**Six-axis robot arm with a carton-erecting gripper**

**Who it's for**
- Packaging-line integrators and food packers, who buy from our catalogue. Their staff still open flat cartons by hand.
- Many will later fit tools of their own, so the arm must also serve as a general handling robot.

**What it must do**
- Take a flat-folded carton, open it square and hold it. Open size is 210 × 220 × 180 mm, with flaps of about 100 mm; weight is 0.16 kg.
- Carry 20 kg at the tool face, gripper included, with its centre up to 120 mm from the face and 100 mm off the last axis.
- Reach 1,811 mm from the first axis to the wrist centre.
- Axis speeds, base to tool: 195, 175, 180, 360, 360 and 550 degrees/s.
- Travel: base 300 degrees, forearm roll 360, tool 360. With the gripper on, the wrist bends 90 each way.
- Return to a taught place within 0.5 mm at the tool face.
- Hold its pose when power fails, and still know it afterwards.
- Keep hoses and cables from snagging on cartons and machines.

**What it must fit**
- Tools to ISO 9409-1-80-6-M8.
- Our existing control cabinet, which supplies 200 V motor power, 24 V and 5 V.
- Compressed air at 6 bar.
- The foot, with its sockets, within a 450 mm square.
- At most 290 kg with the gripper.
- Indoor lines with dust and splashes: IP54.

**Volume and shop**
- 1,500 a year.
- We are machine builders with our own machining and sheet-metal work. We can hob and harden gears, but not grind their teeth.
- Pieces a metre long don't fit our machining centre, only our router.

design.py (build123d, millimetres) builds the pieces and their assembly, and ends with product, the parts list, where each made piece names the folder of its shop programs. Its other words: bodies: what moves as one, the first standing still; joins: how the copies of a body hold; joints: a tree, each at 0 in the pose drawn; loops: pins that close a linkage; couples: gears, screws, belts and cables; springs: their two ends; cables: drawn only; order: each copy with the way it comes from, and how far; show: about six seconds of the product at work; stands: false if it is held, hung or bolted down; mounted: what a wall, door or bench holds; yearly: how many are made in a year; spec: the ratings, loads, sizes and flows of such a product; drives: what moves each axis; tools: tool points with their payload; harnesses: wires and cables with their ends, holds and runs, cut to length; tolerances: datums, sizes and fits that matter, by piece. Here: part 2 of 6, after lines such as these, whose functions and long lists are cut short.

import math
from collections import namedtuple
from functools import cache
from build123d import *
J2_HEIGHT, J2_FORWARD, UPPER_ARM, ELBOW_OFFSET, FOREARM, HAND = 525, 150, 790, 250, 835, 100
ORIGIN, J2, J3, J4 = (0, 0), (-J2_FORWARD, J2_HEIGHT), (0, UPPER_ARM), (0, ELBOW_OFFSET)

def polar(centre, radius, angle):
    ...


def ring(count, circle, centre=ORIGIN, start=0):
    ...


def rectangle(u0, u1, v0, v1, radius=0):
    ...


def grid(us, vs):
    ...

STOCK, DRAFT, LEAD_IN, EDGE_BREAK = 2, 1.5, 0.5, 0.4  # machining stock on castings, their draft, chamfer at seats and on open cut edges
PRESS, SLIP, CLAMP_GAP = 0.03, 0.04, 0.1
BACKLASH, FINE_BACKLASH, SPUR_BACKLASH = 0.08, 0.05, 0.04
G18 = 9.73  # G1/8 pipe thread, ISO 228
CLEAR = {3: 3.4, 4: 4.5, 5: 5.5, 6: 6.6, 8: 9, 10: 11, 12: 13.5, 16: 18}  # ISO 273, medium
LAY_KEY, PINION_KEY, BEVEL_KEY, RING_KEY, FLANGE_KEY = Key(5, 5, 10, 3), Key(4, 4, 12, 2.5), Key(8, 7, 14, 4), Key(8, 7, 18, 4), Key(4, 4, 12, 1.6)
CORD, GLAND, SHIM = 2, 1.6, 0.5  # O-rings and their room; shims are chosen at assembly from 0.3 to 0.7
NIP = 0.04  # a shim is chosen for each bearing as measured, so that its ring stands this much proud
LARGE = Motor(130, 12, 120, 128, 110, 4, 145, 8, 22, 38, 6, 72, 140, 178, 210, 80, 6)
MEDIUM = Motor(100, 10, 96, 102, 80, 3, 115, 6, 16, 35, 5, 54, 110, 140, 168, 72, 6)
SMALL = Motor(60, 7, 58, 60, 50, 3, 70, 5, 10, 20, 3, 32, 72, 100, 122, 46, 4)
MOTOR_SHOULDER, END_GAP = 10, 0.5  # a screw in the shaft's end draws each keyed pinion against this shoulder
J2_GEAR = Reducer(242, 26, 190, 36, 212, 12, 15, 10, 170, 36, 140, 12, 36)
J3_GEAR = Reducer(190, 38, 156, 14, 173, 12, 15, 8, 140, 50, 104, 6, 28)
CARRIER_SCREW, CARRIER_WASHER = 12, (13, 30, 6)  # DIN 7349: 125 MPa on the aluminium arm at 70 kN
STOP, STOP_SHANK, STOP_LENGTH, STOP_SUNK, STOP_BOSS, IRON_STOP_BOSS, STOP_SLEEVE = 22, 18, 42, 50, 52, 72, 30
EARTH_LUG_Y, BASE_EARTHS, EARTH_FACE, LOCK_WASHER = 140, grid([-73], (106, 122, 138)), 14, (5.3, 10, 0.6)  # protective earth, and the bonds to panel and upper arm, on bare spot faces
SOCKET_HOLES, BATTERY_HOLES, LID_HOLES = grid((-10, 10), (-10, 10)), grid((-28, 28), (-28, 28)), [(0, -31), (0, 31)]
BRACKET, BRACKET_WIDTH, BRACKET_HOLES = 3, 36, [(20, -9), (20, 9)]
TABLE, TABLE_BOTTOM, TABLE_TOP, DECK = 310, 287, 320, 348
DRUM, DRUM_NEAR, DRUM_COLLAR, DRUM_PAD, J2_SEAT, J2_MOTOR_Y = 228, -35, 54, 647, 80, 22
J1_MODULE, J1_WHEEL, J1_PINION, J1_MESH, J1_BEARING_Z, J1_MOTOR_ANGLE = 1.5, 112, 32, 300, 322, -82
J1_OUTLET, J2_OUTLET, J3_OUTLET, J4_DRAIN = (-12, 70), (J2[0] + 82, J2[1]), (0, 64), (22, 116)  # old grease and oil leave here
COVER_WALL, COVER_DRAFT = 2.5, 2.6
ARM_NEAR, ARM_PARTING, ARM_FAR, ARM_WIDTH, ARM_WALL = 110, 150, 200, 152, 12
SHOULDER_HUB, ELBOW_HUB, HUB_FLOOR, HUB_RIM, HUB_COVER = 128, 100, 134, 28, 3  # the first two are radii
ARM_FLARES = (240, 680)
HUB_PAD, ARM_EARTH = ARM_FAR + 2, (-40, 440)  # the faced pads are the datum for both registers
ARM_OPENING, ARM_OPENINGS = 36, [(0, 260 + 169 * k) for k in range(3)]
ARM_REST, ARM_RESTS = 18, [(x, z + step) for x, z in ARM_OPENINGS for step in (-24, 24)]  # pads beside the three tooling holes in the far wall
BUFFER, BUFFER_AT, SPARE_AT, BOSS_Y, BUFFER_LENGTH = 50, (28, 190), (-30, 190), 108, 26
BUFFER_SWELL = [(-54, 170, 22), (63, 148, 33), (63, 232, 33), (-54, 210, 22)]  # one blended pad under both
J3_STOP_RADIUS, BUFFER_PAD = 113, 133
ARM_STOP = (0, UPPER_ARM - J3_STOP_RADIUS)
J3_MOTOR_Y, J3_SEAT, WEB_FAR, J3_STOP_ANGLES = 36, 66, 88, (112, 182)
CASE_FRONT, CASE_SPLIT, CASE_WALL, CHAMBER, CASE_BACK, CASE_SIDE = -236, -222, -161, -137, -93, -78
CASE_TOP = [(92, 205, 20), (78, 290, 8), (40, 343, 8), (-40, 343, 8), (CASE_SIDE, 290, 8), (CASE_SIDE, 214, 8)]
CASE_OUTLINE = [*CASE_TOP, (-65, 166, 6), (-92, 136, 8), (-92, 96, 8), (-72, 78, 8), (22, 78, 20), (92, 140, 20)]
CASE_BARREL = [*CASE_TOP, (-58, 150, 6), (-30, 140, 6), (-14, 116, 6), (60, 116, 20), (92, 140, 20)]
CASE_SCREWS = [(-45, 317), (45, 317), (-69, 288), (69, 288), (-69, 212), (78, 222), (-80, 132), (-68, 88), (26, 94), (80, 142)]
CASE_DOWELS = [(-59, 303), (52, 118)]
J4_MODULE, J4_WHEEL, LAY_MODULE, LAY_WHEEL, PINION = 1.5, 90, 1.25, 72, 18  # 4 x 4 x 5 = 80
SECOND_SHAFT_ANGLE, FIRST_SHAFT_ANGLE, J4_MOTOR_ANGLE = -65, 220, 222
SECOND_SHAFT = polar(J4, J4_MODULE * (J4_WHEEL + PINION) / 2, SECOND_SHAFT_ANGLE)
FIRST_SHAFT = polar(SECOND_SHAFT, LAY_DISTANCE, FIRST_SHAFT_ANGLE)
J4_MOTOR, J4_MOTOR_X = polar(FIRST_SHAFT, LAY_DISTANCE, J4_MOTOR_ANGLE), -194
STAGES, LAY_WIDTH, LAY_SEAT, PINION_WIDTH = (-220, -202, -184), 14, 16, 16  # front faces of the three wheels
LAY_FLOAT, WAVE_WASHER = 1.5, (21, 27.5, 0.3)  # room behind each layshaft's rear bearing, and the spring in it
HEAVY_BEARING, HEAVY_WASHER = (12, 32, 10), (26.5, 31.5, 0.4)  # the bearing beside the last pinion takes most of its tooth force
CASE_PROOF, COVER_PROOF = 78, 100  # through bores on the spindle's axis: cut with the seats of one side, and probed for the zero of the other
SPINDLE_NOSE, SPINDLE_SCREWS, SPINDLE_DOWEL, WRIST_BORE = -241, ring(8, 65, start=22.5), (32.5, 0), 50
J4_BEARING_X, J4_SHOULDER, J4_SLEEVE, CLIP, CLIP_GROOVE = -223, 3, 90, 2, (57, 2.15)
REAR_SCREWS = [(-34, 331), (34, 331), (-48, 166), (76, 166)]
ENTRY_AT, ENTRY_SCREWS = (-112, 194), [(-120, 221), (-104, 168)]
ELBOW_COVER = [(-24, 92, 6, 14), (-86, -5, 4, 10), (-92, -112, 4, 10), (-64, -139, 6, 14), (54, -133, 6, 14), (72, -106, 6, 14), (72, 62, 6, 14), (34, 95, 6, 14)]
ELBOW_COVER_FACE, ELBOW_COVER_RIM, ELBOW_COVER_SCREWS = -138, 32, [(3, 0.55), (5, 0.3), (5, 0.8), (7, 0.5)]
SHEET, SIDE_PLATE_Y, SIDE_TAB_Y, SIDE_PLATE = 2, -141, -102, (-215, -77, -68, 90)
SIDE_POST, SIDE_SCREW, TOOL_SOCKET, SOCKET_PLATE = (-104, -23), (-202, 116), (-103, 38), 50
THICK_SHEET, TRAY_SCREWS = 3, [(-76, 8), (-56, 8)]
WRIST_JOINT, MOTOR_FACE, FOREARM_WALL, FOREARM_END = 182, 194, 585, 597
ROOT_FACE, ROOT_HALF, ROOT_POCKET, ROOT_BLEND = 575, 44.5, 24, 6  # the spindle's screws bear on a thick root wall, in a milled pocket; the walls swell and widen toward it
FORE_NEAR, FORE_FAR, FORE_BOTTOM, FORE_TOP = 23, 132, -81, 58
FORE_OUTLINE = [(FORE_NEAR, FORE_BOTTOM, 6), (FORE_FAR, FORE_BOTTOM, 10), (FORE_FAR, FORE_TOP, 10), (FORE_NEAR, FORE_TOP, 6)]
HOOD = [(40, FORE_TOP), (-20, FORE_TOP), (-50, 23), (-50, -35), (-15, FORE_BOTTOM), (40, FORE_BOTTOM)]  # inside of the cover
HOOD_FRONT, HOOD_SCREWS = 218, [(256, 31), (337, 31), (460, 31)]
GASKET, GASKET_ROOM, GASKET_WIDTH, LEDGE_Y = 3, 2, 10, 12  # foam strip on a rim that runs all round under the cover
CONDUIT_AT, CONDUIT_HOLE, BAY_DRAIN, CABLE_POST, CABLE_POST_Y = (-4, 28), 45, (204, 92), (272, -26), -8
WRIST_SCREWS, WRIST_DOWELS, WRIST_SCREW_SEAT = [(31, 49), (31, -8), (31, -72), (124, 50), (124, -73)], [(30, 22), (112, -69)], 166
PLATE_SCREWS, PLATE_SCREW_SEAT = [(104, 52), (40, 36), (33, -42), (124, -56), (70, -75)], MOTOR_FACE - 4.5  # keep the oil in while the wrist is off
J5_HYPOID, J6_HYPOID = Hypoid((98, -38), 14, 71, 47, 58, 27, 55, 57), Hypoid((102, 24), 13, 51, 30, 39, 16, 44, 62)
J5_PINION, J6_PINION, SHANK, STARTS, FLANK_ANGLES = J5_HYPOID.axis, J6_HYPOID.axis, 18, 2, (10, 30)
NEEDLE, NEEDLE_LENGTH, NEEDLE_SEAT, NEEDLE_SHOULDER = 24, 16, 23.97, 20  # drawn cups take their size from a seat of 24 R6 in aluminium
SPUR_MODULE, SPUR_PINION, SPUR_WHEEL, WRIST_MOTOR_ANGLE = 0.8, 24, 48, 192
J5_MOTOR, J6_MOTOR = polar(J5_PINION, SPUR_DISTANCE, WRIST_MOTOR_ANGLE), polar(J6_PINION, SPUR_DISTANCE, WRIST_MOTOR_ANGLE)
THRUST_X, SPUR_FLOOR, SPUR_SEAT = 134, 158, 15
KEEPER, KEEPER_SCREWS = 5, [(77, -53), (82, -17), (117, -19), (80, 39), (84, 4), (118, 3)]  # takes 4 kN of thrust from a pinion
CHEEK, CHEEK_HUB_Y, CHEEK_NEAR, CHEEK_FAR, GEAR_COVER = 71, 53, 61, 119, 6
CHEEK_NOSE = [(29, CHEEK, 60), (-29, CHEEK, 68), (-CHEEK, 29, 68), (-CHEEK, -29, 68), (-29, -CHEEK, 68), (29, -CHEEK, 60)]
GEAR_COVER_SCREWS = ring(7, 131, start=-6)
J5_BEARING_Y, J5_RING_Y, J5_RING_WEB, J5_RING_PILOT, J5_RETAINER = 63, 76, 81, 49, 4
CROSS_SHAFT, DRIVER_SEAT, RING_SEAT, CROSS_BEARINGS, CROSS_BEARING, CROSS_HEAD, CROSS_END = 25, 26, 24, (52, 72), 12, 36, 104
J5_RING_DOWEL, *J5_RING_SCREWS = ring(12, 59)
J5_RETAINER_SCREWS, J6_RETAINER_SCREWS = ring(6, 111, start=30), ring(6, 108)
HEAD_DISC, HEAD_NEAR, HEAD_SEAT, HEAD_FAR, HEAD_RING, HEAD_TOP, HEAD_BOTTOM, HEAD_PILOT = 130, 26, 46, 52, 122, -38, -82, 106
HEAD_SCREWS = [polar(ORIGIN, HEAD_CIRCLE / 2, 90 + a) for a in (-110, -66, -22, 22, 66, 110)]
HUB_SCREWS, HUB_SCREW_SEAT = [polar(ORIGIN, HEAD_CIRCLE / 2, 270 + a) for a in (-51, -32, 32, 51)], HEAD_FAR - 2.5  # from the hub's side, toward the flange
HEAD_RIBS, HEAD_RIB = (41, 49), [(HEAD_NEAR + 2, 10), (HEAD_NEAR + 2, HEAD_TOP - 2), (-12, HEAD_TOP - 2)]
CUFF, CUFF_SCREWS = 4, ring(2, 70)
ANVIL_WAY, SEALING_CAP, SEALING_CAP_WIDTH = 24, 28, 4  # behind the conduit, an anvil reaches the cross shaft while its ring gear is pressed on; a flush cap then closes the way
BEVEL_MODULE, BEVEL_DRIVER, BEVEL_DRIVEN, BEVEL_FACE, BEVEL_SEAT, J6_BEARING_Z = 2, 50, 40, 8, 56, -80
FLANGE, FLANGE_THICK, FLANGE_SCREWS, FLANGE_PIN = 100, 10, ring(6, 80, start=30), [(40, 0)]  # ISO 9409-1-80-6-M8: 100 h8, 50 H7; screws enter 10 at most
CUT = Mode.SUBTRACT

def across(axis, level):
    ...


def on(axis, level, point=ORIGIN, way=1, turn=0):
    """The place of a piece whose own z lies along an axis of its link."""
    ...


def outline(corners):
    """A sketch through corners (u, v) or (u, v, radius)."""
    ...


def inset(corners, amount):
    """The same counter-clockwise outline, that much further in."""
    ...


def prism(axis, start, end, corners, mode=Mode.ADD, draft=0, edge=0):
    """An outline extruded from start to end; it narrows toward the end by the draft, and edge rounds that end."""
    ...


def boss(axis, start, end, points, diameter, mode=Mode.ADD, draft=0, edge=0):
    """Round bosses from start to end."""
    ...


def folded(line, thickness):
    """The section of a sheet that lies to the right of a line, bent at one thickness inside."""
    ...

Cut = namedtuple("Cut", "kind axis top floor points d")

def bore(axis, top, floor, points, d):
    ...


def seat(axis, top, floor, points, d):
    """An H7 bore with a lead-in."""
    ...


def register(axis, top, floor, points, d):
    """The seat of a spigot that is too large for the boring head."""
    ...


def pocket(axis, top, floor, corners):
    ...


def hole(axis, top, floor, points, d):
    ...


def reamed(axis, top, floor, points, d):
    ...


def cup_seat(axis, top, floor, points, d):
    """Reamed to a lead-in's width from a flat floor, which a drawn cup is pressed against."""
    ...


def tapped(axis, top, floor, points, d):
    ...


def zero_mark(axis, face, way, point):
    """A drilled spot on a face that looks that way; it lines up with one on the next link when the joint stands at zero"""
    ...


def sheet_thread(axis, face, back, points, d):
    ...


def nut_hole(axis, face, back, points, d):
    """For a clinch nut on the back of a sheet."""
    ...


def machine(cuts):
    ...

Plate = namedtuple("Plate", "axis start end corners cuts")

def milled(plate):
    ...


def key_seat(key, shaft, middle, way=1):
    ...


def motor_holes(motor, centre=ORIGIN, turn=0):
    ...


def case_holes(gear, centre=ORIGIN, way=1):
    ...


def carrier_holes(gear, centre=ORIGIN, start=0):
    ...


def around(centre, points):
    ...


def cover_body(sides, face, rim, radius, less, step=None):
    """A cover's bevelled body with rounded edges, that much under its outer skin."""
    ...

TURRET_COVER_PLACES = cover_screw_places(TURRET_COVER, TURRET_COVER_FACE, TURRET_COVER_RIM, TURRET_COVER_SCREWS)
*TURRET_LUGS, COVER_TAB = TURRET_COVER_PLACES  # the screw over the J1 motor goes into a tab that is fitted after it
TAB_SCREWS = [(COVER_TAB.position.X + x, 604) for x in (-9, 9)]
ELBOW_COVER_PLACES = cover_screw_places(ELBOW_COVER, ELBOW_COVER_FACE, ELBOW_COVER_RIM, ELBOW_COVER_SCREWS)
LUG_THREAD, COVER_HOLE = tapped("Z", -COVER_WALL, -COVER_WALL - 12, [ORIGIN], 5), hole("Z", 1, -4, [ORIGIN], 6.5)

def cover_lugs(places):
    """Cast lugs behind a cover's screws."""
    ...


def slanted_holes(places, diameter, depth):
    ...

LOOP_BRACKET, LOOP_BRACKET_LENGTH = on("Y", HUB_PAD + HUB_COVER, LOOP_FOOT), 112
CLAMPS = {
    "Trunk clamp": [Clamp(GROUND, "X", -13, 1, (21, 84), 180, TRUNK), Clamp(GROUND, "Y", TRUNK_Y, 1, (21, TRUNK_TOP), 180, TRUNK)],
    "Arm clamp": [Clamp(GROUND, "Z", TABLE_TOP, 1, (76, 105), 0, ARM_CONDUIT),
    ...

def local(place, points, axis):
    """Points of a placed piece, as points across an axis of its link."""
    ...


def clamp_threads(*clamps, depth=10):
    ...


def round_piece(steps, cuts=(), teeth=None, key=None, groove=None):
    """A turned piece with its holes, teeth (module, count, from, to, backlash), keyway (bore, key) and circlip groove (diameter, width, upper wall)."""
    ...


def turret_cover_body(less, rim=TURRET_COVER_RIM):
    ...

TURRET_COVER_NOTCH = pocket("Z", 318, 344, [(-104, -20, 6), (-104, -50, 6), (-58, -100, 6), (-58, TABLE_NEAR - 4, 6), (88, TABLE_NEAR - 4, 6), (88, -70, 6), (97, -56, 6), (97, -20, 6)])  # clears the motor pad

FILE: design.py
def make_turret_cover():
    with BuildPart() as cover:
        add(turret_cover_body(0))
        add(turret_cover_body(COVER_WALL, DRUM_NEAR), mode=CUT)
        machine([TURRET_COVER_NOTCH])
        slanted_holes(TURRET_COVER_PLACES, COVER_HOLE.d, -COVER_HOLE.floor)
    return cover.part


COVER_TAB_THREADS = [nut_hole("Z", -COVER_WALL, -COVER_WALL - SHEET, [ORIGIN], 5)]


def make_cover_tab():
    wall = COVER_TAB.inverse()
    foot = (wall * Pos(0, DRUM_NEAR, 596)).position
    corner = (foot.Y + (foot.Z + COVER_WALL) * math.tan(math.radians(COVER_DRAFT)), -COVER_WALL)
    with BuildPart() as tab:
        prism("X", -BRACKET_WIDTH / 2, BRACKET_WIDTH / 2, folded([(foot.Y, foot.Z), corner, (9, -COVER_WALL)], SHEET))
        slanted_holes([wall * on("Y", DRUM_NEAR, point) for point in TAB_SCREWS], CLEAR[5], SHEET + 1)
        machine(COVER_TAB_THREADS)
    return tab.part


def tip(module, teeth):
    return module * (teeth + 2)


J1_PINION_LENGTH, J1_PINION_RECESS = DECK - J1_MESH - MOTOR_SHOULDER, DECK - J1_MESH - LARGE.shaft_length - END_GAP
J1_PINION_SIZES = dict(steps=([0, tip(J1_MODULE, J1_PINION), 18, 38, J1_PINION_LENGTH], [0, 30, J1_PINION_RECESS, LARGE.shaft, J1_PINION_LENGTH]),
                       teeth=(J1_MODULE, J1_PINION, 0, 18, BACKLASH), key=(LARGE.shaft, LARGE.key))


def make_j1_pinion():
    return round_piece(**J1_PINION_SIZES)


# ---------------------------------------------------------------- upper arm
def arm_outline():
    """Two round hubs, and the flares that run into them from the straight beam."""
    right = []
    for centre, radius, flare, way in ((ORIGIN, SHOULDER_HUB, ARM_FLARES[0], 1), (J3, ELBOW_HUB, ARM_FLARES[1], -1)):
        rise = abs(flare - centre[1])
        touch = math.degrees(math.atan2(rise, ARM_WIDTH / 2) - math.acos(radius / math.hypot(rise, ARM_WIDTH / 2)))
        corner = polar(centre, radius / math.cos(math.radians(touch + 90) / 2), way * (touch - 90) / 2)
        right += [(*corner, radius - 1), (ARM_WIDTH / 2, flare, 250)][::way]
    return right + [(-x, z, radius) for x, z, radius in right[::-1]]


HUBS = ((ORIGIN, SHOULDER_HUB, J2_GEAR), (J3, ELBOW_HUB, J3_GEAR))


@cache
def upper_arm_body():
    with BuildPart() as arm:
        prism("Y", ARM_PARTING, ARM_NEAR, arm_outline(), draft=DRAFT, edge=16)
        prism("Y", ARM_PARTING, ARM_FAR, arm_outline(), draft=DRAFT, edge=12)
        for centre, radius, gear in HUBS:
            boss("Y", ARM_NEAR + 10, BOSS_Y - STOCK, [centre], gear.outside + 4, draft=5)
            boss("Y", ARM_FAR - 2, HUB_PAD + STOCK, [centre], 2 * (radius - 12), draft=5)
        prism("Y", ARM_NEAR + 1, BOSS_Y - STOCK, BUFFER_SWELL, draft=55)
        boss("Y", ARM_FAR - 1, HUB_PAD + STOCK, ARM_RESTS, ARM_REST, draft=20)
    return arm.part


@cache
def upper_arm_core(prints=5):
    half = ARM_WIDTH / 2 - ARM_WALL
    right = [(half + 26, 122, 15), (half, ARM_FLARES[0], 250), (half, UPPER_ARM - 126, 15)]
    with BuildPart() as core:
        for face in (ARM_NEAR + ARM_WALL, ARM_FAR - ARM_WALL):
            prism("Y", ARM_PARTING, face, right + [(-x, z, radius) for x, z, radius in right[::-1]], draft=DRAFT, edge=6)
        boss("Y", ARM_NEAR + ARM_WALL - 1, BUFFER_PAD, [BUFFER_AT, SPARE_AT], 40, CUT, 10, 3)
        boss("Y", ARM_NEAR + ARM_WALL - 1, ARM_NEAR + STOP_SUNK + 10, [ARM_STOP], STOP_BOSS, CUT, 5, 8)
        boss("Y", ARM_PARTING, ARM_NEAR - prints, ARM_OPENINGS, ARM_OPENING - STOCK, draft=DRAFT)
        for centre, radius, _ in HUBS:
            boss("Y", ARM_FAR, HUB_FLOOR + STOCK, [centre], 2 * (radius - HUB_RIM), draft=2, edge=4)
            boss("Y", ARM_FAR, ARM_FAR + prints, [centre], 2 * (radius - HUB_RIM), draft=2)
    return core.part


def hub_screws(centre, radius):
    return ring(4, 2 * (radius - HUB_RIM + 8), centre, 45)


ARM_SEAT = J2_SEAT + J2_GEAR.face
ARM_STOP_SEAT = seat("Y", ARM_NEAR, ARM_NEAR + STOP_SUNK, [ARM_STOP], STOP)
ARM_TOOLING = hole("Y", ARM_FAR, ARM_FAR - ARM_WALL, ARM_OPENINGS, CLEAR[6])
UPPER_ARM_CUTS = [
    *(cut for centre, radius, gear in HUBS for cut in (
        bore("Y", BOSS_Y - STOCK, BOSS_Y, [centre], gear.outside + 20),
        register("Y", BOSS_Y, ARM_SEAT, [centre], gear.carrier),
        bore("Y", ARM_SEAT, ARM_SEAT + GLAND, [centre], 24),
        hole("Y", ARM_SEAT, HUB_FLOOR + STOCK, carrier_holes(gear, centre), CLEAR[CARRIER_SCREW]),
        bore("Y", HUB_FLOOR + STOCK + 3, HUB_FLOOR, [centre], gear.out_circle + CARRIER_WASHER[1] + 2),
        tapped("Y", HUB_FLOOR, ARM_SEAT - 2, [centre], G18),
        bore("Y", HUB_PAD + STOCK, HUB_PAD, [centre], 2 * radius),
        tapped("Y", HUB_PAD, HUB_PAD - 12, hub_screws(centre, radius), 5))),
    bore("Y", HUB_PAD + STOCK, HUB_PAD, ARM_RESTS, ARM_REST + 2 * STOCK),
    bore("Y", ARM_FAR, ARM_FAR - STOCK, [ARM_EARTH], 2 * EARTH_FACE), tapped("Y", ARM_FAR - STOCK, ARM_FAR - ARM_WALL - 2, [ARM_EARTH], 5),
    bore("Y", ARM_NEAR, ARM_NEAR + ARM_WALL + 1, ARM_OPENINGS, ARM_OPENING),
    pocket("Y", BOSS_Y - STOCK, BOSS_Y, rectangle(-70, 80, 140, 240, 12)),
    tapped("Y", BOSS_Y, BUFFER_PAD + 5, [BUFFER_AT, SPARE_AT], 16),
    zero_mark("Y", ARM_NEAR, -1, (0, SHOULDER_HUB + 6)), zero_mark("X", -ELBOW_HUB, -1, (HUB_FLOOR, UPPER_ARM)),
    *clamp_threads(*CLAMPS["Arm clamp"][1:4], *CLAMPS["Hose clamp"][2:5], depth=ARM_WALL + 2),
]


def make_upper_arm():
    with BuildPart() as arm:
        add(upper_arm_body())
        add(upper_arm_core(), mode=CUT)
        machine([ARM_TOOLING, *UPPER_ARM_CUTS, ARM_STOP_SEAT])
    return arm.part


HUB_COVER_THREADS = [nut_hole("Y", HUB_COVER, 0, around((0, -UPPER_ARM), local(LOOP_BRACKET, BRACKET_HOLES, "Y")), 5)]


def hub_cover(radius, threads=()):
    with BuildPart() as cover:
        boss("Y", 0, HUB_COVER, [ORIGIN], 2 * (radius - 13))
        boss("Y", 0, HUB_COVER, hub_screws(ORIGIN, radius), CLEAR[5], CUT)
        machine(threads)
    return cover.part


def make_shoulder_hub_cover():
    return hub_cover(SHOULDER_HUB)


def make_elbow_hub_cover():
    return hub_cover(ELBOW_HUB, HUB_COVER_THREADS)


# ---------------------------------------------------------------- elbow
J4_MOTOR_PAD = [(*corner, 10.5) for corner in ring(4, 92, J4_MOTOR, J4_MOTOR_ANGLE + 45)]


def case_bevel():
    """The slope of the gear case's top toward its front."""
    prism("Y", -80, 80, [(CASE_FRONT - 4, 322), (-180, 346), (CASE_FRONT - 4, 346)], CUT)


@cache
def elbow_casting():
    front = CASE_SPLIT - STOCK
    with BuildPart() as elbow:
        prism("X", front, CASE_BACK + STOCK, CASE_BARREL)
        prism("X", front, J4_MOTOR_X + STOCK, CASE_OUTLINE)
        boss("X", J4_MOTOR_X, STAGES[2] + 16, [FIRST_SHAFT], 46, edge=4)  # walls in the first layshaft's rear bearing
        prism("X", J4_MOTOR_X - 14, J4_MOTOR_X + STOCK, inset(J4_MOTOR_PAD, 0.5))
        prism("Y", -50, CASE_SIDE - 3, rectangle(-162, -138, 150, 290, 10), edge=2)  # rib with two equipment holes
        prism("Y", -56, CASE_SIDE + 1, rectangle(-171, -129, 150, 226, 10), draft=22)  # its foot blends into the waist
        prism("Y", -50, CASE_SIDE - STOCK, rectangle(-130, CASE_BACK + STOCK, 156, 232, 3))  # pad of the cable entry
        prism("Y", -50, CASE_SIDE + 2, rectangle(-144, -124, 168, 216))
        prism("Y", -80, SIDE_TAB_Y - STOCK, rectangle(-216, J4_MOTOR_X - 1, 104, 130, 4))
        plate = [(-205, 135), (-205, 84, 10), (-128, 8, 60), (-120, -44, 30), (-102, -70, 40), (-100, -122, 24), (-68, -148, 24), (-30, -142), (58, -139, 20), (79, -108, 20),
                 (79, 84, 20), (54, 137, 10), (-22, 130, 40), (-70, 134, 20), (-100, 165)]
        prism("Y", J3_MOTOR_Y, J3_MOTOR_Y + 16, plate)
        prism("Y", J3_MOTOR_Y + 10, WEB_FAR, [(-200, 140), (-200, 104, 10), (-104, 14), (-40, 96), (-100, 160)], draft=DRAFT)  # web to the gear case
        prism("Y", J3_MOTOR_Y + 10, WEB_FAR, rectangle(-126, -104, -6, 50, 4), draft=DRAFT)  # backs the lower stop
        boss("Y", J3_SEAT + STOCK, 100, [ORIGIN], J3_GEAR.outside + 8, CUT)
        boss("Y", J3_MOTOR_Y + 5, J3_SEAT + STOCK, [ORIGIN], J3_GEAR.outside + 2, draft=DRAFT)
        prism("Y", J3_MOTOR_Y + 1, J3_MOTOR_Y - STOCK, rectangle(-54, 54, -54, 54, 10))
        boss("Y", J3_MOTOR_Y + 10, WEB_FAR, [polar(ORIGIN, J3_STOP_RADIUS + 2, angle) for angle in J3_STOP_ANGLES], 28, draft=DRAFT)  # J3 stops
        cover_lugs(ELBOW_COVER_PLACES)
        case_bevel()
        for centre, diameter, floor in ((J4, 143, CASE_WALL - J4_SHOULDER - STOCK), (SECOND_SHAFT, 38, CASE_WALL - STOCK), (SECOND_SHAFT, 98, STAGES[2] - STOCK), (FIRST_SHAFT, 36, STAGES[2] - STOCK),
                                        (FIRST_SHAFT, 98, STAGES[1] - 2), (J4_MOTOR, 30, J4_MOTOR_X + 3)):  # gear chamber
            boss("X", front - 1, floor, [centre], diameter, CUT)
        boss("X", CASE_WALL - 6, CHAMBER + 1, [J4], 74, CUT)
        boss("X", CASE_WALL + STOCK, CHAMBER + 1, [J4], 81, CUT)
        prism("X", CASE_BACK + 3, CHAMBER, [(82, 205, 10), (70, 286, 10), (42, 322, 10), (-42, 322, 10), (-69, 286, 10), (-69, 178, 8), (82, 178, 8)], CUT, DRAFT, 4)  # cable chamber
        prism("X", CASE_BACK + 3, CHAMBER - 6, [(-34, 170, 5), (-8, 126, 5), (28, 126, 5), (66, 148, 5), (66, 170, 5)], CUT, DRAFT, 3)
    return elbow.part


CASE_PLUG, CASE_PLUG_SEAT, CASE_HOLES, PLATE_HOLES = (-180, 280), CASE_SIDE + 3, [(-150, 278), (-150, 232)], [(46, 124), (-4, 124)]
ELBOW_CUTS = [
    bore("Y", J3_SEAT + STOCK, J3_SEAT, [ORIGIN], J3_GEAR.outside + 4),
    register("Y", J3_SEAT, J3_SEAT - J3_GEAR.spigot_length - 1, [ORIGIN], J3_GEAR.spigot),
    bore("Y", J3_SEAT - J3_GEAR.spigot_length - 1, J3_MOTOR_Y - 3, [ORIGIN], 40),
    tapped("Y", J3_SEAT, J3_SEAT - 16, case_holes(J3_GEAR), J3_GEAR.screw),
    pocket("Y", J3_MOTOR_Y - STOCK, J3_MOTOR_Y, rectangle(-60, 60, -60, 60, 11)),
    seat("Y", J3_MOTOR_Y, J3_MOTOR_Y + MEDIUM.pilot_height + GLAND, [ORIGIN], MEDIUM.pilot),
    tapped("Y", J3_MOTOR_Y, J3_MOTOR_Y + 18, motor_holes(MEDIUM), MEDIUM.screw),
    tapped("Y", J3_MOTOR_Y, J3_MOTOR_Y + 18, [J3_OUTLET], G18),
    tapped("Y", J3_MOTOR_Y, J3_MOTOR_Y + 19, [SIDE_POST], 8),
    pocket("Y", SIDE_TAB_Y - STOCK, SIDE_TAB_Y, rectangle(-240, -170, 80, 154, 11)),
    tapped("Y", SIDE_TAB_Y, SIDE_TAB_Y + 15, [SIDE_SCREW], 6),
    pocket("Y", CASE_SIDE - STOCK, CASE_SIDE, rectangle(-136, -70, 142, 246, 11)),
    bore("Y", CASE_SIDE, CASE_SIDE + 12, [ENTRY_AT], 28),
    tapped("Y", CASE_SIDE, CASE_SIDE + 12, ENTRY_SCREWS, 5),
    tapped("Y", CASE_SIDE - 3, CASE_SIDE + 9, CASE_HOLES, 6),
    tapped("Y", J3_MOTOR_Y, J3_MOTOR_Y + 10, PLATE_HOLES, 6),  # for the user's equipment
    bore("Y", CASE_SIDE, CASE_PLUG_SEAT, [CASE_PLUG], 20),
    tapped("Y", CASE_PLUG_SEAT, CASE_SIDE + 18, [CASE_PLUG], G18),
    zero_mark("Y", WEB_FAR, 1, (-ELBOW_HUB - 10, 0)),
    pocket("X", CASE_SPLIT - STOCK, CASE_SPLIT, rectangle(-170, 170, 0, 420, 40)),
    bore("X", CASE_WALL - J4_SHOULDER - STOCK, CASE_WALL - J4_SHOULDER, [J4], 140),
    seat("X", CASE_WALL - J4_SHOULDER, CASE_WALL + STOCK + 1, [J4], CASE_PROOF),
    seat("X", CHAMBER, CASE_WALL, [J4], 85),
    bore("X", CASE_WALL - STOCK, CASE_WALL, [SECOND_SHAFT], 34),
    seat("X", CASE_WALL, CASE_WALL + HEAVY_BEARING[2] + LAY_FLOAT, [SECOND_SHAFT], HEAVY_BEARING[1]),
    bore("X", STAGES[2] - STOCK, STAGES[2], [FIRST_SHAFT], 34),
    seat("X", STAGES[2], STAGES[2] + 8 + LAY_FLOAT, [FIRST_SHAFT], 28),
    tapped("X", CASE_SPLIT, CASE_SPLIT + 14, CASE_SCREWS, 6),
    reamed("X", CASE_SPLIT, CASE_SPLIT + 10, CASE_DOWELS, 6),
    pocket("X", CASE_BACK + STOCK, CASE_BACK, rectangle(-120, 130, 158, 380, 11)),
    tapped("X", CASE_BACK, CASE_BACK - 12, REAR_SCREWS, 5),
    pocket("X", J4_MOTOR_X + STOCK, J4_MOTOR_X, J4_MOTOR_PAD),
    seat("X", J4_MOTOR_X, J4_MOTOR_X - SMALL.pilot_height - GLAND, [J4_MOTOR], SMALL.pilot),
    hole("X", CASE_SPLIT, J4_MOTOR_X - 13, motor_holes(SMALL, J4_MOTOR, J4_MOTOR_ANGLE), CLEAR[SMALL.screw]),
    tapped("X", J4_MOTOR_X - 13, J4_MOTOR_X + 4, motor_holes(SMALL, J4_MOTOR, J4_MOTOR_ANGLE), SMALL.screw),
]


def make_elbow_housing():
    with BuildPart() as elbow:
        add(elbow_casting())
        machine(ELBOW_CUTS)
        slanted_holes(ELBOW_COVER_PLACES, LUG_THREAD.d, -LUG_THREAD.floor)
    return elbow.part


COVER_HUB = J4_BEARING_X + 16 + J4_SHOULDER


@cache
def gear_case_cover_casting():
    with BuildPart() as cover:
        prism("X", CASE_SPLIT + STOCK, CASE_FRONT - STOCK, CASE_OUTLINE, draft=DRAFT)
        boss("X", CASE_SPLIT, COVER_HUB + STOCK, [J4], 123, draft=DRAFT)
        boss("X", CASE_FRONT - 3, J4_BEARING_X + 16 - STOCK, [J4], 106, CUT, DRAFT)
        boss("X", CASE_SPLIT, COVER_HUB + 3, [J4], COVER_PROOF - 2 * STOCK, CUT)
        case_bevel()
    return cover.part


CASE_SCREW_SEAT = CASE_FRONT + 6

GEAR_CASE_COVER_CUTS = [
    pocket("X", CASE_FRONT - STOCK, CASE_FRONT, rectangle(-170, 170, 0, 420, 40)),
    bore("X", CASE_FRONT, CASE_SCREW_SEAT, CASE_SCREWS, 11),
    hole("X", CASE_SCREW_SEAT, CASE_SPLIT + STOCK, CASE_SCREWS, CLEAR[6]),
    *clamp_threads(CLAMPS["Loop clamp"][0], depth=9),
    tapped("X", CASE_FRONT, CASE_SPLIT + STOCK + 2, [J4_DRAIN], G18),
    seat("X", CASE_FRONT, J4_BEARING_X + 16, [J4], 110),
    seat("X", J4_BEARING_X + 16, COVER_HUB + STOCK + 1, [J4], COVER_PROOF),
    zero_mark("X", CASE_FRONT, -1, (68, ELBOW_OFFSET)),
    bore("X", COVER_HUB + STOCK, COVER_HUB, [J4], 150),
    Cut("round hub", "X", CASE_SPLIT + STOCK, CASE_SPLIT, [J4], 124),
    seat("X", CASE_SPLIT, CASE_SPLIT - 8, [FIRST_SHAFT, SECOND_SHAFT], 28),
    bore("X", CASE_SPLIT - 8, CASE_SPLIT - 9, [FIRST_SHAFT, SECOND_SHAFT], 23),
    reamed("X", CASE_SPLIT, CASE_SPLIT - 7, CASE_DOWELS, 6),
]


def make_gear_case_cover():
    with BuildPart() as cover:
        add(gear_case_cover_casting())
        machine(GEAR_CASE_COVER_CUTS)
    return cover.part


SPINDLE_SIZES = dict(
    steps=([SPINDLE_NOSE, 80, COVER_HUB, 66, STAGES[2], tip(J4_MODULE, J4_WHEEL), STAGES[2] + 18, 67, CASE_WALL, 60, CHAMBER + 2], [SPINDLE_NOSE, WRIST_BORE, CHAMBER + 2]),
    teeth=(J4_MODULE, J4_WHEEL, STAGES[2], STAGES[2] + 18, FINE_BACKLASH), groove=(*CLIP_GROOVE, CASE_WALL + 13 + CLIP),
    cuts=[tapped("Z", SPINDLE_NOSE, SPINDLE_NOSE + 13, SPINDLE_SCREWS, 6), reamed("Z", SPINDLE_NOSE, SPINDLE_NOSE + 9, [SPINDLE_DOWEL], 6)])
SLEEVE_FRONT = FOREARM_END - FOREARM + SHIM
SEAL_SLEEVE_STEPS = ([SLEEVE_FRONT, J4_SLEEVE, J4_BEARING_X], [SLEEVE_FRONT, 80 - PRESS, J4_BEARING_X])
FIRST_SHAFT_SIZES = dict(
    steps=([CASE_SPLIT - 8, 12, CASE_SPLIT, LAY_SEAT + PRESS, STAGES[0] + LAY_WIDTH, 19, STAGES[1] - 1, tip(LAY_MODULE, PINION), STAGES[2] - 3, 16, STAGES[2], 12, STAGES[2] + 8], None),
    teeth=(LAY_MODULE, PINION, STAGES[1] - 1, STAGES[2] - 3, FINE_BACKLASH), cuts=[key_seat(LAY_KEY, LAY_SEAT, STAGES[0] + LAY_WIDTH / 2)])
SECOND_SHAFT_SIZES = dict(
    steps=([CASE_SPLIT - 8, 12, CASE_SPLIT, 15, STAGES[1], LAY_SEAT + PRESS, STAGES[1] + LAY_WIDTH, 21, STAGES[2] - 1, tip(J4_MODULE, PINION), CASE_WALL - 4, 16, CASE_WALL, HEAVY_BEARING[0], CASE_WALL + HEAVY_BEARING[2]], None),
    teeth=(J4_MODULE, PINION, STAGES[2] - 1, CASE_WALL - 4, FINE_BACKLASH), cuts=[key_seat(LAY_KEY, LAY_SEAT, STAGES[1] + LAY_WIDTH / 2)])
LAY_WHEEL_SIZES = dict(steps=([0, tip(LAY_MODULE, LAY_WHEEL), LAY_WIDTH], [0, LAY_SEAT, LAY_WIDTH]), teeth=(LAY_MODULE, LAY_WHEEL, 0, LAY_WIDTH, FINE_BACKLASH), key=(LAY_SEAT, LAY_KEY.width))
MOTOR_PINION_SIZES = dict(steps=([0, tip(LAY_MODULE, PINION), PINION_WIDTH], [0, SMALL.shaft, SMALL.shaft_length + END_GAP - MOTOR_SHOULDER, 13.5, PINION_WIDTH]),
                          teeth=(LAY_MODULE, PINION, 0, PINION_WIDTH, BACKLASH), key=(SMALL.shaft, SMALL.key))


def make_j4_spindle():
    return round_piece(**SPINDLE_SIZES)


def make_seal_sleeve():
    return round_piece(SEAL_SLEEVE_STEPS)


def make_first_layshaft():
    return round_piece(**FIRST_SHAFT_SIZES)


def make_second_layshaft():
    return round_piece(**SECOND_SHAFT_SIZES)


@cache
def make_layshaft_gear():
    return round_piece(**LAY_WHEEL_SIZES)


@cache
def make_motor_pinion():
    return round_piece(**MOTOR_PINION_SIZES)


def elbow_cover_body(less, rim=ELBOW_COVER_RIM):
    return cover_body(ELBOW_COVER, ELBOW_COVER_FACE, rim, 20, less)


def make_elbow_cover():
    with BuildPart() as cover:
        add(elbow_cover_body(0))
        add(elbow_cover_body(COVER_WALL, ELBOW_COVER_RIM + 1), mode=CUT)
        machine([ELBOW_COVER_NOTCH])
        slanted_holes(ELBOW_COVER_PLACES, COVER_HOLE.d, -COVER_HOLE.floor)
    return cover.part


ELBOW_COVER_NOTCH = pocket("X", -102, -78, rectangle(-90, 50, -60, -12, 10))  # for the J3 cables
SOCKET_PLATE_SCREWS = around(TOOL_SOCKET, grid((-19, 19), (-19, 19)))
SIDE_PLATE_THREADS = [nut_hole("Y", SIDE_PLATE_Y, SIDE_PLATE_Y + SHEET, SOCKET_PLATE_SCREWS, 4), nut_hole("X", SIDE_PLATE[0], SIDE_PLATE[0] + SHEET, TRAY_SCREWS, 4),
                      nut_hole("Y", SIDE_TAB_Y, SIDE_TAB_Y - SHEET, [CLAMPS["Wrist cable clamp"][0].point], 5)]
SOCKET_PLATE_THREADS = [sheet_thread("Z", THICK_SHEET, 0, SOCKET_HOLES, 3)]


def make_side_plate():
    front, back, bottom, top = SIDE_PLATE
    inner, bend = SIDE_PLATE_Y + SHEET, 2 * SHEET
    with BuildPart() as plate:
        prism("X", front + bend + 2, back, folded([(SIDE_TAB_Y, 140), (SIDE_TAB_Y, top - SHEET), (inner, top - SHEET), (inner, bottom + bend + 2)], SHEET))
        prism("X", front + bend + 2, back - 24, folded([(inner, bottom + 20), (inner, bottom + SHEET), (inner + 60, bottom + SHEET)], SHEET))
        prism("Z", bottom + bend + 2, 24, folded([(front + SHEET, -44), (front + SHEET, inner), (front + 20, inner)], SHEET))
        prism("Y", SIDE_TAB_Y - SHEET, SIDE_TAB_Y, rectangle(-132, back + 6, 128, 146, 3), CUT)  # the tab steps down to the cable clamp
        boss("Y", SIDE_PLATE_Y, inner, [TOOL_SOCKET], 38, CUT)
        boss("Y", SIDE_PLATE_Y, SIDE_TAB_Y, [SIDE_POST, SIDE_SCREW], 7, CUT)
        machine(SIDE_PLATE_THREADS)
    return plate.part


def make_cable_tray():
    with BuildPart() as tray:
        knee = (SIDE_PLATE[0], 26)
        prism("Y", -86, -46, folded([polar(knee, 56, 143), knee, (knee[0], 0)], THICK_SHEET))
        boss("X", knee[0] - THICK_SHEET, knee[0], TRAY_SCREWS, CLEAR[4], CUT)
    return tray.part


def make_socket_plate():
    with BuildPart() as plate:
        with BuildSketch():
            RectangleRounded(SOCKET_PLATE, SOCKET_PLATE, 2)
            Circle(10, mode=CUT)
            with Locations(*around((-TOOL_SOCKET[0], -TOOL_SOCKET[1]), SOCKET_PLATE_SCREWS)):
                Circle(CLEAR[4] / 2, mode=CUT)
        extrude(amount=THICK_SHEET)
        machine(SOCKET_PLATE_THREADS)
    return plate.part


POST_LENGTH = J3_MOTOR_Y - SIDE_PLATE_Y - SHEET


def make_side_post():  # hexagon spacer with an M8 stud
    with BuildPart() as post:
        prism("Z", 0, POST_LENGTH, ring(6, 15))
        boss("Z", 0, -14, [ORIGIN], 8)
        boss("Z", POST_LENGTH, POST_LENGTH - 14, [ORIGIN], 6, CUT)
    return post.part


def make_rear_plate():
    with BuildPart() as plate:
        prism("X", 0, SHEET, inset([*CASE_TOP, (-62, 157, 6), (92, 157, 6)], 1.5))
        boss("X", 0, SHEET, [J4], WRIST_BORE, CUT)
        boss("X", 0, SHEET, REAR_SCREWS, CLEAR[5], CUT)
    return plate.part


def make_entry_plate():
    with BuildPart() as plate:
        prism("Y", 0, -SHEET, rectangle(-129, CASE_BACK - 1, 160, 229, 3))
        boss("Y", 0, -SHEET, [ENTRY_AT], 26, CUT)
        boss("Y", 0, -SHEET, ENTRY_SCREWS, CLEAR[5], CUT)
    return plate.part


# ---------------------------------------------------------------- forearm and wrist
# Rows along the forearm: x, y from and to, z from and to
FOREARM_ROWS = [(MOTOR_FACE - STOCK, FORE_NEAR, FORE_FAR, FORE_BOTTOM, FORE_TOP), (476, FORE_NEAR, 122, FORE_BOTTOM, FORE_TOP), (500, 19, 116, -78, 56), (FOREARM_WALL + 4, -21, 58, -72, 56)]
FOREARM_ROOM = [(MOTOR_FACE + 20, 37, 124, -75.5, 51), (475, 37, 115, -75.5, 51), (498, 32, 109, -72, 50),
                (ROOT_FACE - ROOT_POCKET, 10, 70, -64, ROOT_HALF - STOCK), (ROOT_FACE - ROOT_BLEND, 2, 56, -61, ROOT_HALF - STOCK), (ROOT_FACE, 2, 46, -52, 34)]


def hood_rim(out, far):
    """The rim under the cover's gasket, or a line that much further out, as far across as y."""
    (_, top, _), *near, (_, bottom, _) = inset(HOOD, GASKET_ROOM - out)
    return [(far, top), *((y, z, 2 + out) for y, z, _ in near), (far, bottom)]


def forearm_loft(rows, near, far, mode=Mode.ADD):
    loft([across("X", x) * outline([(y0, z0, near), (y1, z0, far), (y1, z1, far), (y0, z1, near)]) for x, y0, y1, z0, z1 in rows], ruled=True, mode=mode)


@cache
def forearm_casting():
    with BuildPart() as arm:
        forearm_loft(FOREARM_ROWS, 6, 10)
        prism("X", FOREARM_WALL, FOREARM_END + STOCK, rectangle(0, 62, -75, FORE_TOP - GASKET_ROOM, 14))
        for start, end in ((HOOD_FRONT, HOOD_FRONT + GASKET_WIDTH), (ROOT_FACE, FOREARM_END + STOCK)):  # front and rear wall of the motor bay
            prism("X", start, end, hood_rim(0, 34))
        for low, high in ((FORE_BOTTOM + GASKET_ROOM, -69), (50, FORE_TOP - GASKET_ROOM)):  # ledges from wall to wall
            prism("X", HOOD_FRONT, FOREARM_END, rectangle(LEDGE_Y, 34, low, high))
        boss("Y", FORE_NEAR + 1, CABLE_POST_Y - STOCK, [CABLE_POST], 20, draft=4)
        boss("X", HOOD_FRONT, HOOD_FRONT + GASKET_WIDTH, [CONDUIT_AT], CONDUIT_HOLE - 2 * STOCK, CUT)
        forearm_loft(FOREARM_ROOM, 4, 8, CUT)
        mouth = [(37.5, -75, 8), (105, -75, 8), (105, -61, 5), (123, -61, 8), (123, 36, 6), (110, 50, 6), (37.5, 50, 8)]
        prism("X", MOTOR_FACE - 3, MOTOR_FACE + 21, mouth, CUT)  # the motors pass
        prism("Y", -30, 42, rectangle(286, 392, -64, 38, 12), CUT)  # windows under the cover
        prism("Y", -30, 42, [(436, -58, 12), (ROOT_FACE, -58, 12), (ROOT_FACE, 42, 12), (436, 42, 12)], CUT)
        boss("X", ROOT_FACE + 1, ROOT_FACE - STOCK, [ORIGIN], 78)
        boss("X", ROOT_FACE - 3, FOREARM_END + 3, [ORIGIN], WRIST_BORE - 2 * STOCK, CUT)
    return arm.part


FOREARM_CUTS = [
    pocket("Y", -40, 40, rectangle(ROOT_FACE - ROOT_POCKET, ROOT_FACE, -ROOT_HALF, ROOT_HALF, 8.5)),
    bore("Y", CABLE_POST_Y - STOCK, CABLE_POST_Y, [CABLE_POST], 18),
    *clamp_threads(*CLAMPS["Wrist cable clamp"][1:]),
    bore("X", HOOD_FRONT, HOOD_FRONT + GASKET_WIDTH + 1, [CONDUIT_AT], CONDUIT_HOLE),
    tapped("Z", FORE_BOTTOM, FORE_BOTTOM + 8, [BAY_DRAIN], G18),
    pocket("X", MOTOR_FACE - STOCK, MOTOR_FACE, rectangle(-50, 200, -160, 140, 40)),
    tapped("X", MOTOR_FACE, MOTOR_FACE + 14, WRIST_SCREWS, 6),
    reamed("X", MOTOR_FACE, MOTOR_FACE + 9, WRIST_DOWELS, 6),
    pocket("X", FOREARM_END + STOCK, FOREARM_END, rectangle(-130, 140, -160, 140, 40)),
    seat("X", FOREARM_END, FOREARM + SPINDLE_NOSE, [ORIGIN], 80),
    seat("X", FOREARM + SPINDLE_NOSE, ROOT_FACE - 1, [ORIGIN], WRIST_BORE),
    hole("X", FOREARM + SPINDLE_NOSE, ROOT_FACE, SPINDLE_SCREWS, CLEAR[6]),
    reamed("X", FOREARM + SPINDLE_NOSE, ROOT_FACE - 1, [SPINDLE_DOWEL], 6),
    zero_mark("Y", 62, 1, (FOREARM_END - 5, 0)),
    tapped("Z", FORE_TOP, FORE_TOP - 10, HOOD_SCREWS, 5),
    tapped("Z", FORE_BOTTOM, FORE_BOTTOM + 10, HOOD_SCREWS, 5),
]


def make_forearm():
    with BuildPart() as arm:
        add(forearm_casting())
        machine(FOREARM_CUTS)
    return arm.part


def forearm_cover_blank():
    with BuildPart() as cover:
        prism("X", HOOD_FRONT, FOREARM_END, folded(HOOD, SHEET))
        boss("Z", FORE_BOTTOM - SHEET, FORE_TOP + SHEET, HOOD_SCREWS, 6, CUT)
    return cover.part


def make_forearm_cover():
    with BuildPart() as cover:
        add(forearm_cover_blank())
        ends = cover.edges().group_by(Axis.X)
        chamfer(ends[0] + ends[-1] + cover.edges().filter_by(Axis.X).group_by(Axis.Y)[-1], 0.25)  # too large to tumble: its cut edges are brushed before painting
    return cover.part


def make_forearm_gasket():  # stuck to the rim, and drawn unsqueezed
    with BuildPart() as gasket:
        prism("X", HOOD_FRONT, FOREARM_END, hood_rim(GASKET, LEDGE_Y + GASKET_WIDTH))
        prism("X", HOOD_FRONT, FOREARM_END, hood_rim(0, FORE_NEAR), CUT)
        prism("X", HOOD_FRONT + GASKET_WIDTH, FOREARM_END - GASKET_WIDTH, rectangle(-60, LEDGE_Y, FORE_BOTTOM - 5, FORE_TOP + 5), CUT)
    return gasket.part


MOTOR_PLATE = Plate("X", WRIST_JOINT, MOTOR_FACE, FORE_OUTLINE, [
    seat("X", MOTOR_FACE, MOTOR_FACE - SMALL.pilot_height - GLAND, [J5_MOTOR, J6_MOTOR], SMALL.pilot),
    bore("X", MOTOR_FACE - SMALL.pilot_height - GLAND, WRIST_JOINT - 1, [J5_MOTOR, J6_MOTOR], 29),
    tapped("X", MOTOR_FACE, WRIST_JOINT - 2, [*motor_holes(SMALL, J5_MOTOR), *motor_holes(SMALL, J6_MOTOR)], SMALL.screw),
    hole("X", MOTOR_FACE, WRIST_JOINT, WRIST_SCREWS, CLEAR[6]),
    bore("X", MOTOR_FACE, PLATE_SCREW_SEAT, PLATE_SCREWS, 8), hole("X", PLATE_SCREW_SEAT, WRIST_JOINT, PLATE_SCREWS, CLEAR[4]),
    reamed("X", MOTOR_FACE, WRIST_JOINT - 1, WRIST_DOWELS, 6),
])


def make_motor_plate():
    return milled(MOTOR_PLATE)


HYPOIDS = [J5_PINION, J6_PINION]
SPUR_POCKET = [(71, -59, 7), (123, -59, 21), (123, 45, 21), (71, 45, 7)]


@cache
def cheek_casting():
    root = WRIST_SCREW_SEAT + 2
    with BuildPart() as cheek:
        prism("Y", CHEEK_FAR + STOCK, CHEEK_NEAR, [*CHEEK_NOSE, (80, -58, 60), (root + 8, -58, 6), (root + 8, 43, 6), (98, 43, 60)], draft=1, edge=4)
        prism("X", root + 1, THRUST_X - 8, inset(SPUR_POCKET, -6), edge=4)  # houses the pinions' bearings and spur gears
        prism("Z", -64, 40, [(130, 80), (130, CHEEK_NEAR + 1), (160, 50, 40), (root + 8, 50), (root + 8, 80)], edge=3)  # houses the motors' pinions
        rib = [(FORE_BOTTOM + 1, 62, 41), (FORE_BOTTOM + 4, 59.5, 38), (-54, 59.5, 38), (-42, 62, 58)]  # z, and its near face at the front and at the root
        loft([across("Z", z) * outline([(10, 76), (10, front + 2), (80, front), (root + 2, back), (root + 2, 76)]) for z, front, back in rib], ruled=True)  # lower rib
        prism("X", root, WRIST_JOINT + STOCK, FORE_OUTLINE)
        boss("X", root + 1, WRIST_SCREW_SEAT - STOCK, WRIST_SCREWS, 11)
        boss("Y", CHEEK_NEAR + 1, CHEEK_HUB_Y - STOCK, [ORIGIN], 130, draft=5)
        boss("Y", CHEEK_FAR + 3, J5_RING_Y + STOCK, [ORIGIN], 117, CUT, DRAFT)  # gear chamber
        boss("Y", CHEEK_FAR, CHEEK_HUB_Y - 3, [ORIGIN], 88, CUT)
        prism("Y", CHEEK_FAR + 3, CHEEK_NEAR + 8, rectangle(80, 120, -19, 5, 8), CUT, DRAFT, 4)  # saves weight
    return cheek.part


def wrist_screw_way(y):
    """The side of the cheek from which a screw of its flange is reached."""
    return 1 if y > CHEEK_FAR else -1


# One oil bath: it reaches the spur gears along the pinions, through their open bearings
CHEEK_CUTS = [
    pocket("Y", CHEEK_FAR + STOCK, CHEEK_FAR, rectangle(-110, CHEEK + 4, -110, 110, 11)),
    bore("Y", CHEEK_FAR, J5_RING_Y - NIP, [ORIGIN], 121),
    seat("Y", J5_RING_Y - NIP, J5_BEARING_Y - SHIM, [ORIGIN], 100),
    bore("Y", J5_BEARING_Y - SHIM, CHEEK_HUB_Y + 6, [ORIGIN], 92),
    tapped("Y", J5_RING_Y - NIP, J5_RING_Y - 10, J5_RETAINER_SCREWS, 5),
    tapped("Y", CHEEK_FAR, CHEEK_FAR - 10, GEAR_COVER_SCREWS, 4),
    *(pocket("Y", y + wrist_screw_way(y) * 11, y - wrist_screw_way(y) * 5.6, rectangle(WRIST_SCREW_SEAT - 8, WRIST_SCREW_SEAT, z - 8.4, z + 8.4, 3.1)) for y, z in WRIST_SCREWS),
    bore("Y", CHEEK_HUB_Y - STOCK, CHEEK_HUB_Y, [ORIGIN], 150),
    seat("Y", CHEEK_HUB_Y, CHEEK_HUB_Y + 7, [ORIGIN], 100),
    pocket("X", WRIST_JOINT + STOCK, WRIST_JOINT, rectangle(-50, 200, -160, 140, 40)),
    pocket("X", WRIST_JOINT, SPUR_FLOOR - NIP, SPUR_POCKET),
    bore("X", WRIST_JOINT, WRIST_SCREW_SEAT, [J5_MOTOR, J6_MOTOR], 29),
    seat("X", SPUR_FLOOR - NIP, THRUST_X - SHIM, HYPOIDS, 40),
    bore("X", THRUST_X - SHIM, THRUST_X - 1, HYPOIDS, 33),
    hole("X", THRUST_X - 1, 78, HYPOIDS, 25),
    hole("X", 76, 36, HYPOIDS, NEEDLE_SHOULDER),
    *(cup_seat("X", 80, h.needle, [h.axis], NEEDLE_SEAT) for h in (J5_HYPOID, J6_HYPOID)),
    tapped("X", SPUR_FLOOR - NIP, SPUR_FLOOR - 13, KEEPER_SCREWS, 4),
    tapped("X", WRIST_JOINT, WRIST_JOINT - 10, PLATE_SCREWS, 4),
    hole("X", WRIST_JOINT, WRIST_SCREW_SEAT, WRIST_SCREWS, CLEAR[6]),
    reamed("X", WRIST_JOINT, WRIST_JOINT - 8, WRIST_DOWELS, 6),
    zero_mark("Z", CHEEK - 0.5, 1, (0, CHEEK_NEAR + 7)),
]


def make_wrist_cheek():
    with BuildPart() as cheek:
        add(cheek_casting())
        machine(CHEEK_CUTS)
    return cheek.part


GEAR_COVER_OUTLINE = [*CHEEK_NOSE, (CHEEK, -29, 68), (CHEEK, 29, 68)]
OIL_PLUGS = [(-20, 48), (-20, -48)]
GEAR_COVER_PLATE = Plate("Y", CHEEK_FAR, CHEEK_FAR + GEAR_COVER, GEAR_COVER_OUTLINE, [
    hole("Y", CHEEK_FAR + GEAR_COVER, CHEEK_FAR, GEAR_COVER_SCREWS, CLEAR[4]),
    tapped("Y", CHEEK_FAR + GEAR_COVER, CHEEK_FAR - 2, OIL_PLUGS, G18),
])


def make_wrist_gear_cover():
    return milled(GEAR_COVER_PLATE)


KEEPER_HOLES = [hole("X", KEEPER, 0, KEEPER_SCREWS, CLEAR[4])]


def make_bearing_keeper():
    with BuildPart() as keeper:
        prism("X", 0, KEEPER, inset(SPUR_POCKET, 0.5))
        boss("X", 0, KEEPER, HYPOIDS, 31, CUT)
        machine(KEEPER_HOLES)
    return keeper.part


SPUR_GEAR_SIZES = dict(steps=([0, 23, 10, tip(SPUR_MODULE, SPUR_WHEEL), 22], [0, 12, SPUR_SEAT, 19, 22]), teeth=(SPUR_MODULE, SPUR_WHEEL, 10, 22, SPUR_BACKLASH), key=(12, PINION_KEY.width))
WRIST_PINION_SIZES = dict(steps=([0, tip(SPUR_MODULE, SPUR_PINION), PINION_WIDTH], [0, SMALL.shaft, SMALL.shaft_length + END_GAP - MOTOR_SHOULDER, 12.5, PINION_WIDTH]),
                          teeth=(SPUR_MODULE, SPUR_PINION, 0, PINION_WIDTH, SPUR_BACKLASH), key=(SMALL.shaft, SMALL.key))
HUB_FACE, HUB_HOLES = J5_RING_Y - NIP, [(x, -z) for x, z in HUB_SCREWS]
HUB_NOSE = CROSS_BEARINGS[1] + CROSS_BEARING
J5_HUB_SIZES = dict(
    steps=([HEAD_SEAT - 2, HEAD_PILOT - SLIP, HEAD_SEAT, HEAD_DISC - 2, HEAD_FAR, 80, J5_BEARING_Y - SHIM, 70, HUB_FACE, J5_RING_PILOT - SLIP, HUB_NOSE],
           [HEAD_SEAT - 2, 42, CROSS_BEARINGS[0] + CROSS_BEARING, 37, CROSS_BEARINGS[1], 42, HUB_NOSE]),
    cuts=[tapped("Z", HUB_FACE, J5_RING_Y - 10, J5_RING_SCREWS, 5), reamed("Z", HUB_FACE, J5_RING_Y - 7, [J5_RING_DOWEL], 5),
          bore("Z", HEAD_FAR, HUB_SCREW_SEAT, HUB_HOLES, 14), hole("Z", HUB_SCREW_SEAT, HEAD_SEAT, HUB_HOLES, CLEAR[5]),
          tapped("Z", HEAD_FAR, HEAD_SEAT - 2, [(x, -z) for x, z in HEAD_SCREWS], 5)])
# Both gears are pressed on, which carries twice their peak torque, and each has two keys besides
CROSS_KEYS, END_WASHER = {"Bevel key": (BEVEL_KEY, DRIVER_SEAT, 43.3), "Ring gear key": (RING_KEY, RING_SEAT, 93.8)}, 4
CROSS_SHAFT_FITS = (DRIVER_SEAT + PRESS, CROSS_SHAFT, RING_SEAT + PRESS)
CROSS_SHAFT_SIZES = dict(steps=([CROSS_HEAD - 2, 32, CROSS_HEAD, DRIVER_SEAT + PRESS, CROSS_BEARINGS[0] - 1, CROSS_SHAFT, HUB_NOSE, RING_SEAT + PRESS, CROSS_END - END_GAP], None),
                         cuts=[*(key_seat(*row, way) for row in CROSS_KEYS.values() for way in (1, -1)), tapped("Z", CROSS_END - END_GAP, CROSS_END - 19, [ORIGIN], 8)])


@cache
def make_wrist_spur_gear():
    return round_piece(**SPUR_GEAR_SIZES)


@cache
def make_wrist_motor_pinion():
    return round_piece(**WRIST_PINION_SIZES)


def make_j5_hub():
    return round_piece(**J5_HUB_SIZES)


def make_cross_shaft():
    return round_piece(**CROSS_SHAFT_SIZES)


J5_RETAINER_HOLES = [hole("Z", J5_RETAINER, 0, J5_RETAINER_SCREWS, CLEAR[5])]


def make_j5_retainer():
    with BuildPart() as retainer:
        with BuildSketch():
            Circle(60)
            Circle(46, mode=CUT)
        extrude(amount=J5_RETAINER)
        machine(J5_RETAINER_HOLES)
    return retainer.part


def make_ring_gear_shim():  # sets the backlash of J5
    with BuildPart() as shim:
        with BuildSketch():
            Circle(39)
            Circle(J5_RING_PILOT / 2 + 0.3, mode=CUT)
            with Locations(J5_RING_DOWEL, *J5_RING_SCREWS):
                Circle(CLEAR[5] / 2, mode=CUT)
        extrude(amount=SHIM)
    return shim.part


HEAD_ROOF = HEAD_TOP + 8


@cache
def head_casting():
    half = HEAD_RING / 2
    with BuildPart() as head:
        prism("Z", HEAD_BOTTOM - STOCK, HEAD_TOP, [(-half, -half, 46), (half, -half, 46), (half, HEAD_FAR + STOCK, 12), (-half, HEAD_FAR + STOCK, 12)], draft=1, edge=3)
        boss("Y", HEAD_SEAT + STOCK, HEAD_NEAR, [ORIGIN], HEAD_DISC + 1, draft=DRAFT, edge=2)
        prism("Y", HEAD_SEAT, HEAD_NEAR, [(-half + 1, HEAD_TOP - 8), (half - 1, HEAD_TOP - 8), (half + 3, -10), (-half - 3, -10)], draft=DRAFT, edge=2)  # the neck runs straight into the ring
        for way in (1, -1):
            prism("X", way * HEAD_RIBS[0], way * HEAD_RIBS[1], HEAD_RIB)
        boss("Z", HEAD_TOP - 1, HEAD_ROOF, [ORIGIN], 84, draft=10)
        boss("Z", HEAD_BOTTOM - 3, HEAD_TOP - 6, [ORIGIN], 80, CUT, DRAFT)
        boss("Z", HEAD_BOTTOM, HEAD_ROOF + 1, [ORIGIN], WRIST_BORE - 2 * STOCK, CUT)
        boss("Y", HEAD_FAR + 3, 35, [ORIGIN], HEAD_PILOT - 2 * STOCK, CUT, DRAFT)
    return head.part


HEAD_SCREW_SEAT, HEAD_TOP_HOLES = HEAD_NEAR + 5, ring(4, 106, start=180)[:3]
HEAD_CUTS = [
    bore("Z", HEAD_BOTTOM - STOCK, HEAD_BOTTOM, [ORIGIN], 240),
    seat("Z", HEAD_BOTTOM, HEAD_BOTTOM + 1.9, [ORIGIN], 92.3),
    seat("Z", HEAD_BOTTOM + 1.9, J6_BEARING_Z + 13, [ORIGIN], 90),
    bore("Z", J6_BEARING_Z + 13, HEAD_TOP - 3.5, [ORIGIN], 85),
    seat("Z", HEAD_TOP - 3.5, HEAD_TOP + 2, [ORIGIN], 63),
    bore("Z", HEAD_TOP + 2, HEAD_TOP + 3, [ORIGIN], 57),
    tapped("Z", HEAD_ROOF, HEAD_ROOF - 7, CUFF_SCREWS, 3),
    seat("Z", HEAD_TOP + 3, HEAD_ROOF + 1, [ORIGIN], WRIST_BORE),
    tapped("Z", HEAD_BOTTOM, HEAD_BOTTOM + 11, J6_RETAINER_SCREWS, 4),
    bore("Y", HEAD_FAR + STOCK, HEAD_FAR, [ORIGIN], 280),
    bore("Y", HEAD_FAR, HEAD_SEAT, [(0, 2)], HEAD_DISC + 4),
    register("Y", HEAD_SEAT, 33, [ORIGIN], HEAD_PILOT),
    hole("Y", HEAD_SEAT, HEAD_NEAR, HEAD_SCREWS, CLEAR[5]),
    tapped("Y", HEAD_SEAT, HEAD_SEAT - 10, HUB_SCREWS, 5),
    bore("Y", HEAD_NEAR, HEAD_SCREW_SEAT, HEAD_SCREWS, 10),
    seat("Y", HEAD_NEAR, HEAD_NEAR + SEALING_CAP_WIDTH, [ORIGIN], SEALING_CAP),
    bore("Y", HEAD_NEAR + SEALING_CAP_WIDTH, 34, [ORIGIN], ANVIL_WAY),
    tapped("Z", HEAD_TOP, HEAD_TOP - 10, HEAD_TOP_HOLES, 4),  # for the user's equipment; screws close them
    zero_mark("X", -HEAD_DISC / 2 - 0.5, -1, (HEAD_SEAT - 5, 0)), zero_mark("X", HEAD_RING / 2, 1, (0, HEAD_BOTTOM + 5)),
]


def make_wrist_head():
    with BuildPart() as head:
        add(head_casting())
        machine(HEAD_CUTS)
    return head.part


RETAINER_FACE, RETAINER_SCREW_SEAT, BEVEL_FIT, NUT_SEAT = -HAND + FLANGE_THICK + 1, HEAD_BOTTOM - 3.5, BEVEL_SEAT + 0.08, J6_BEARING_Z + 13
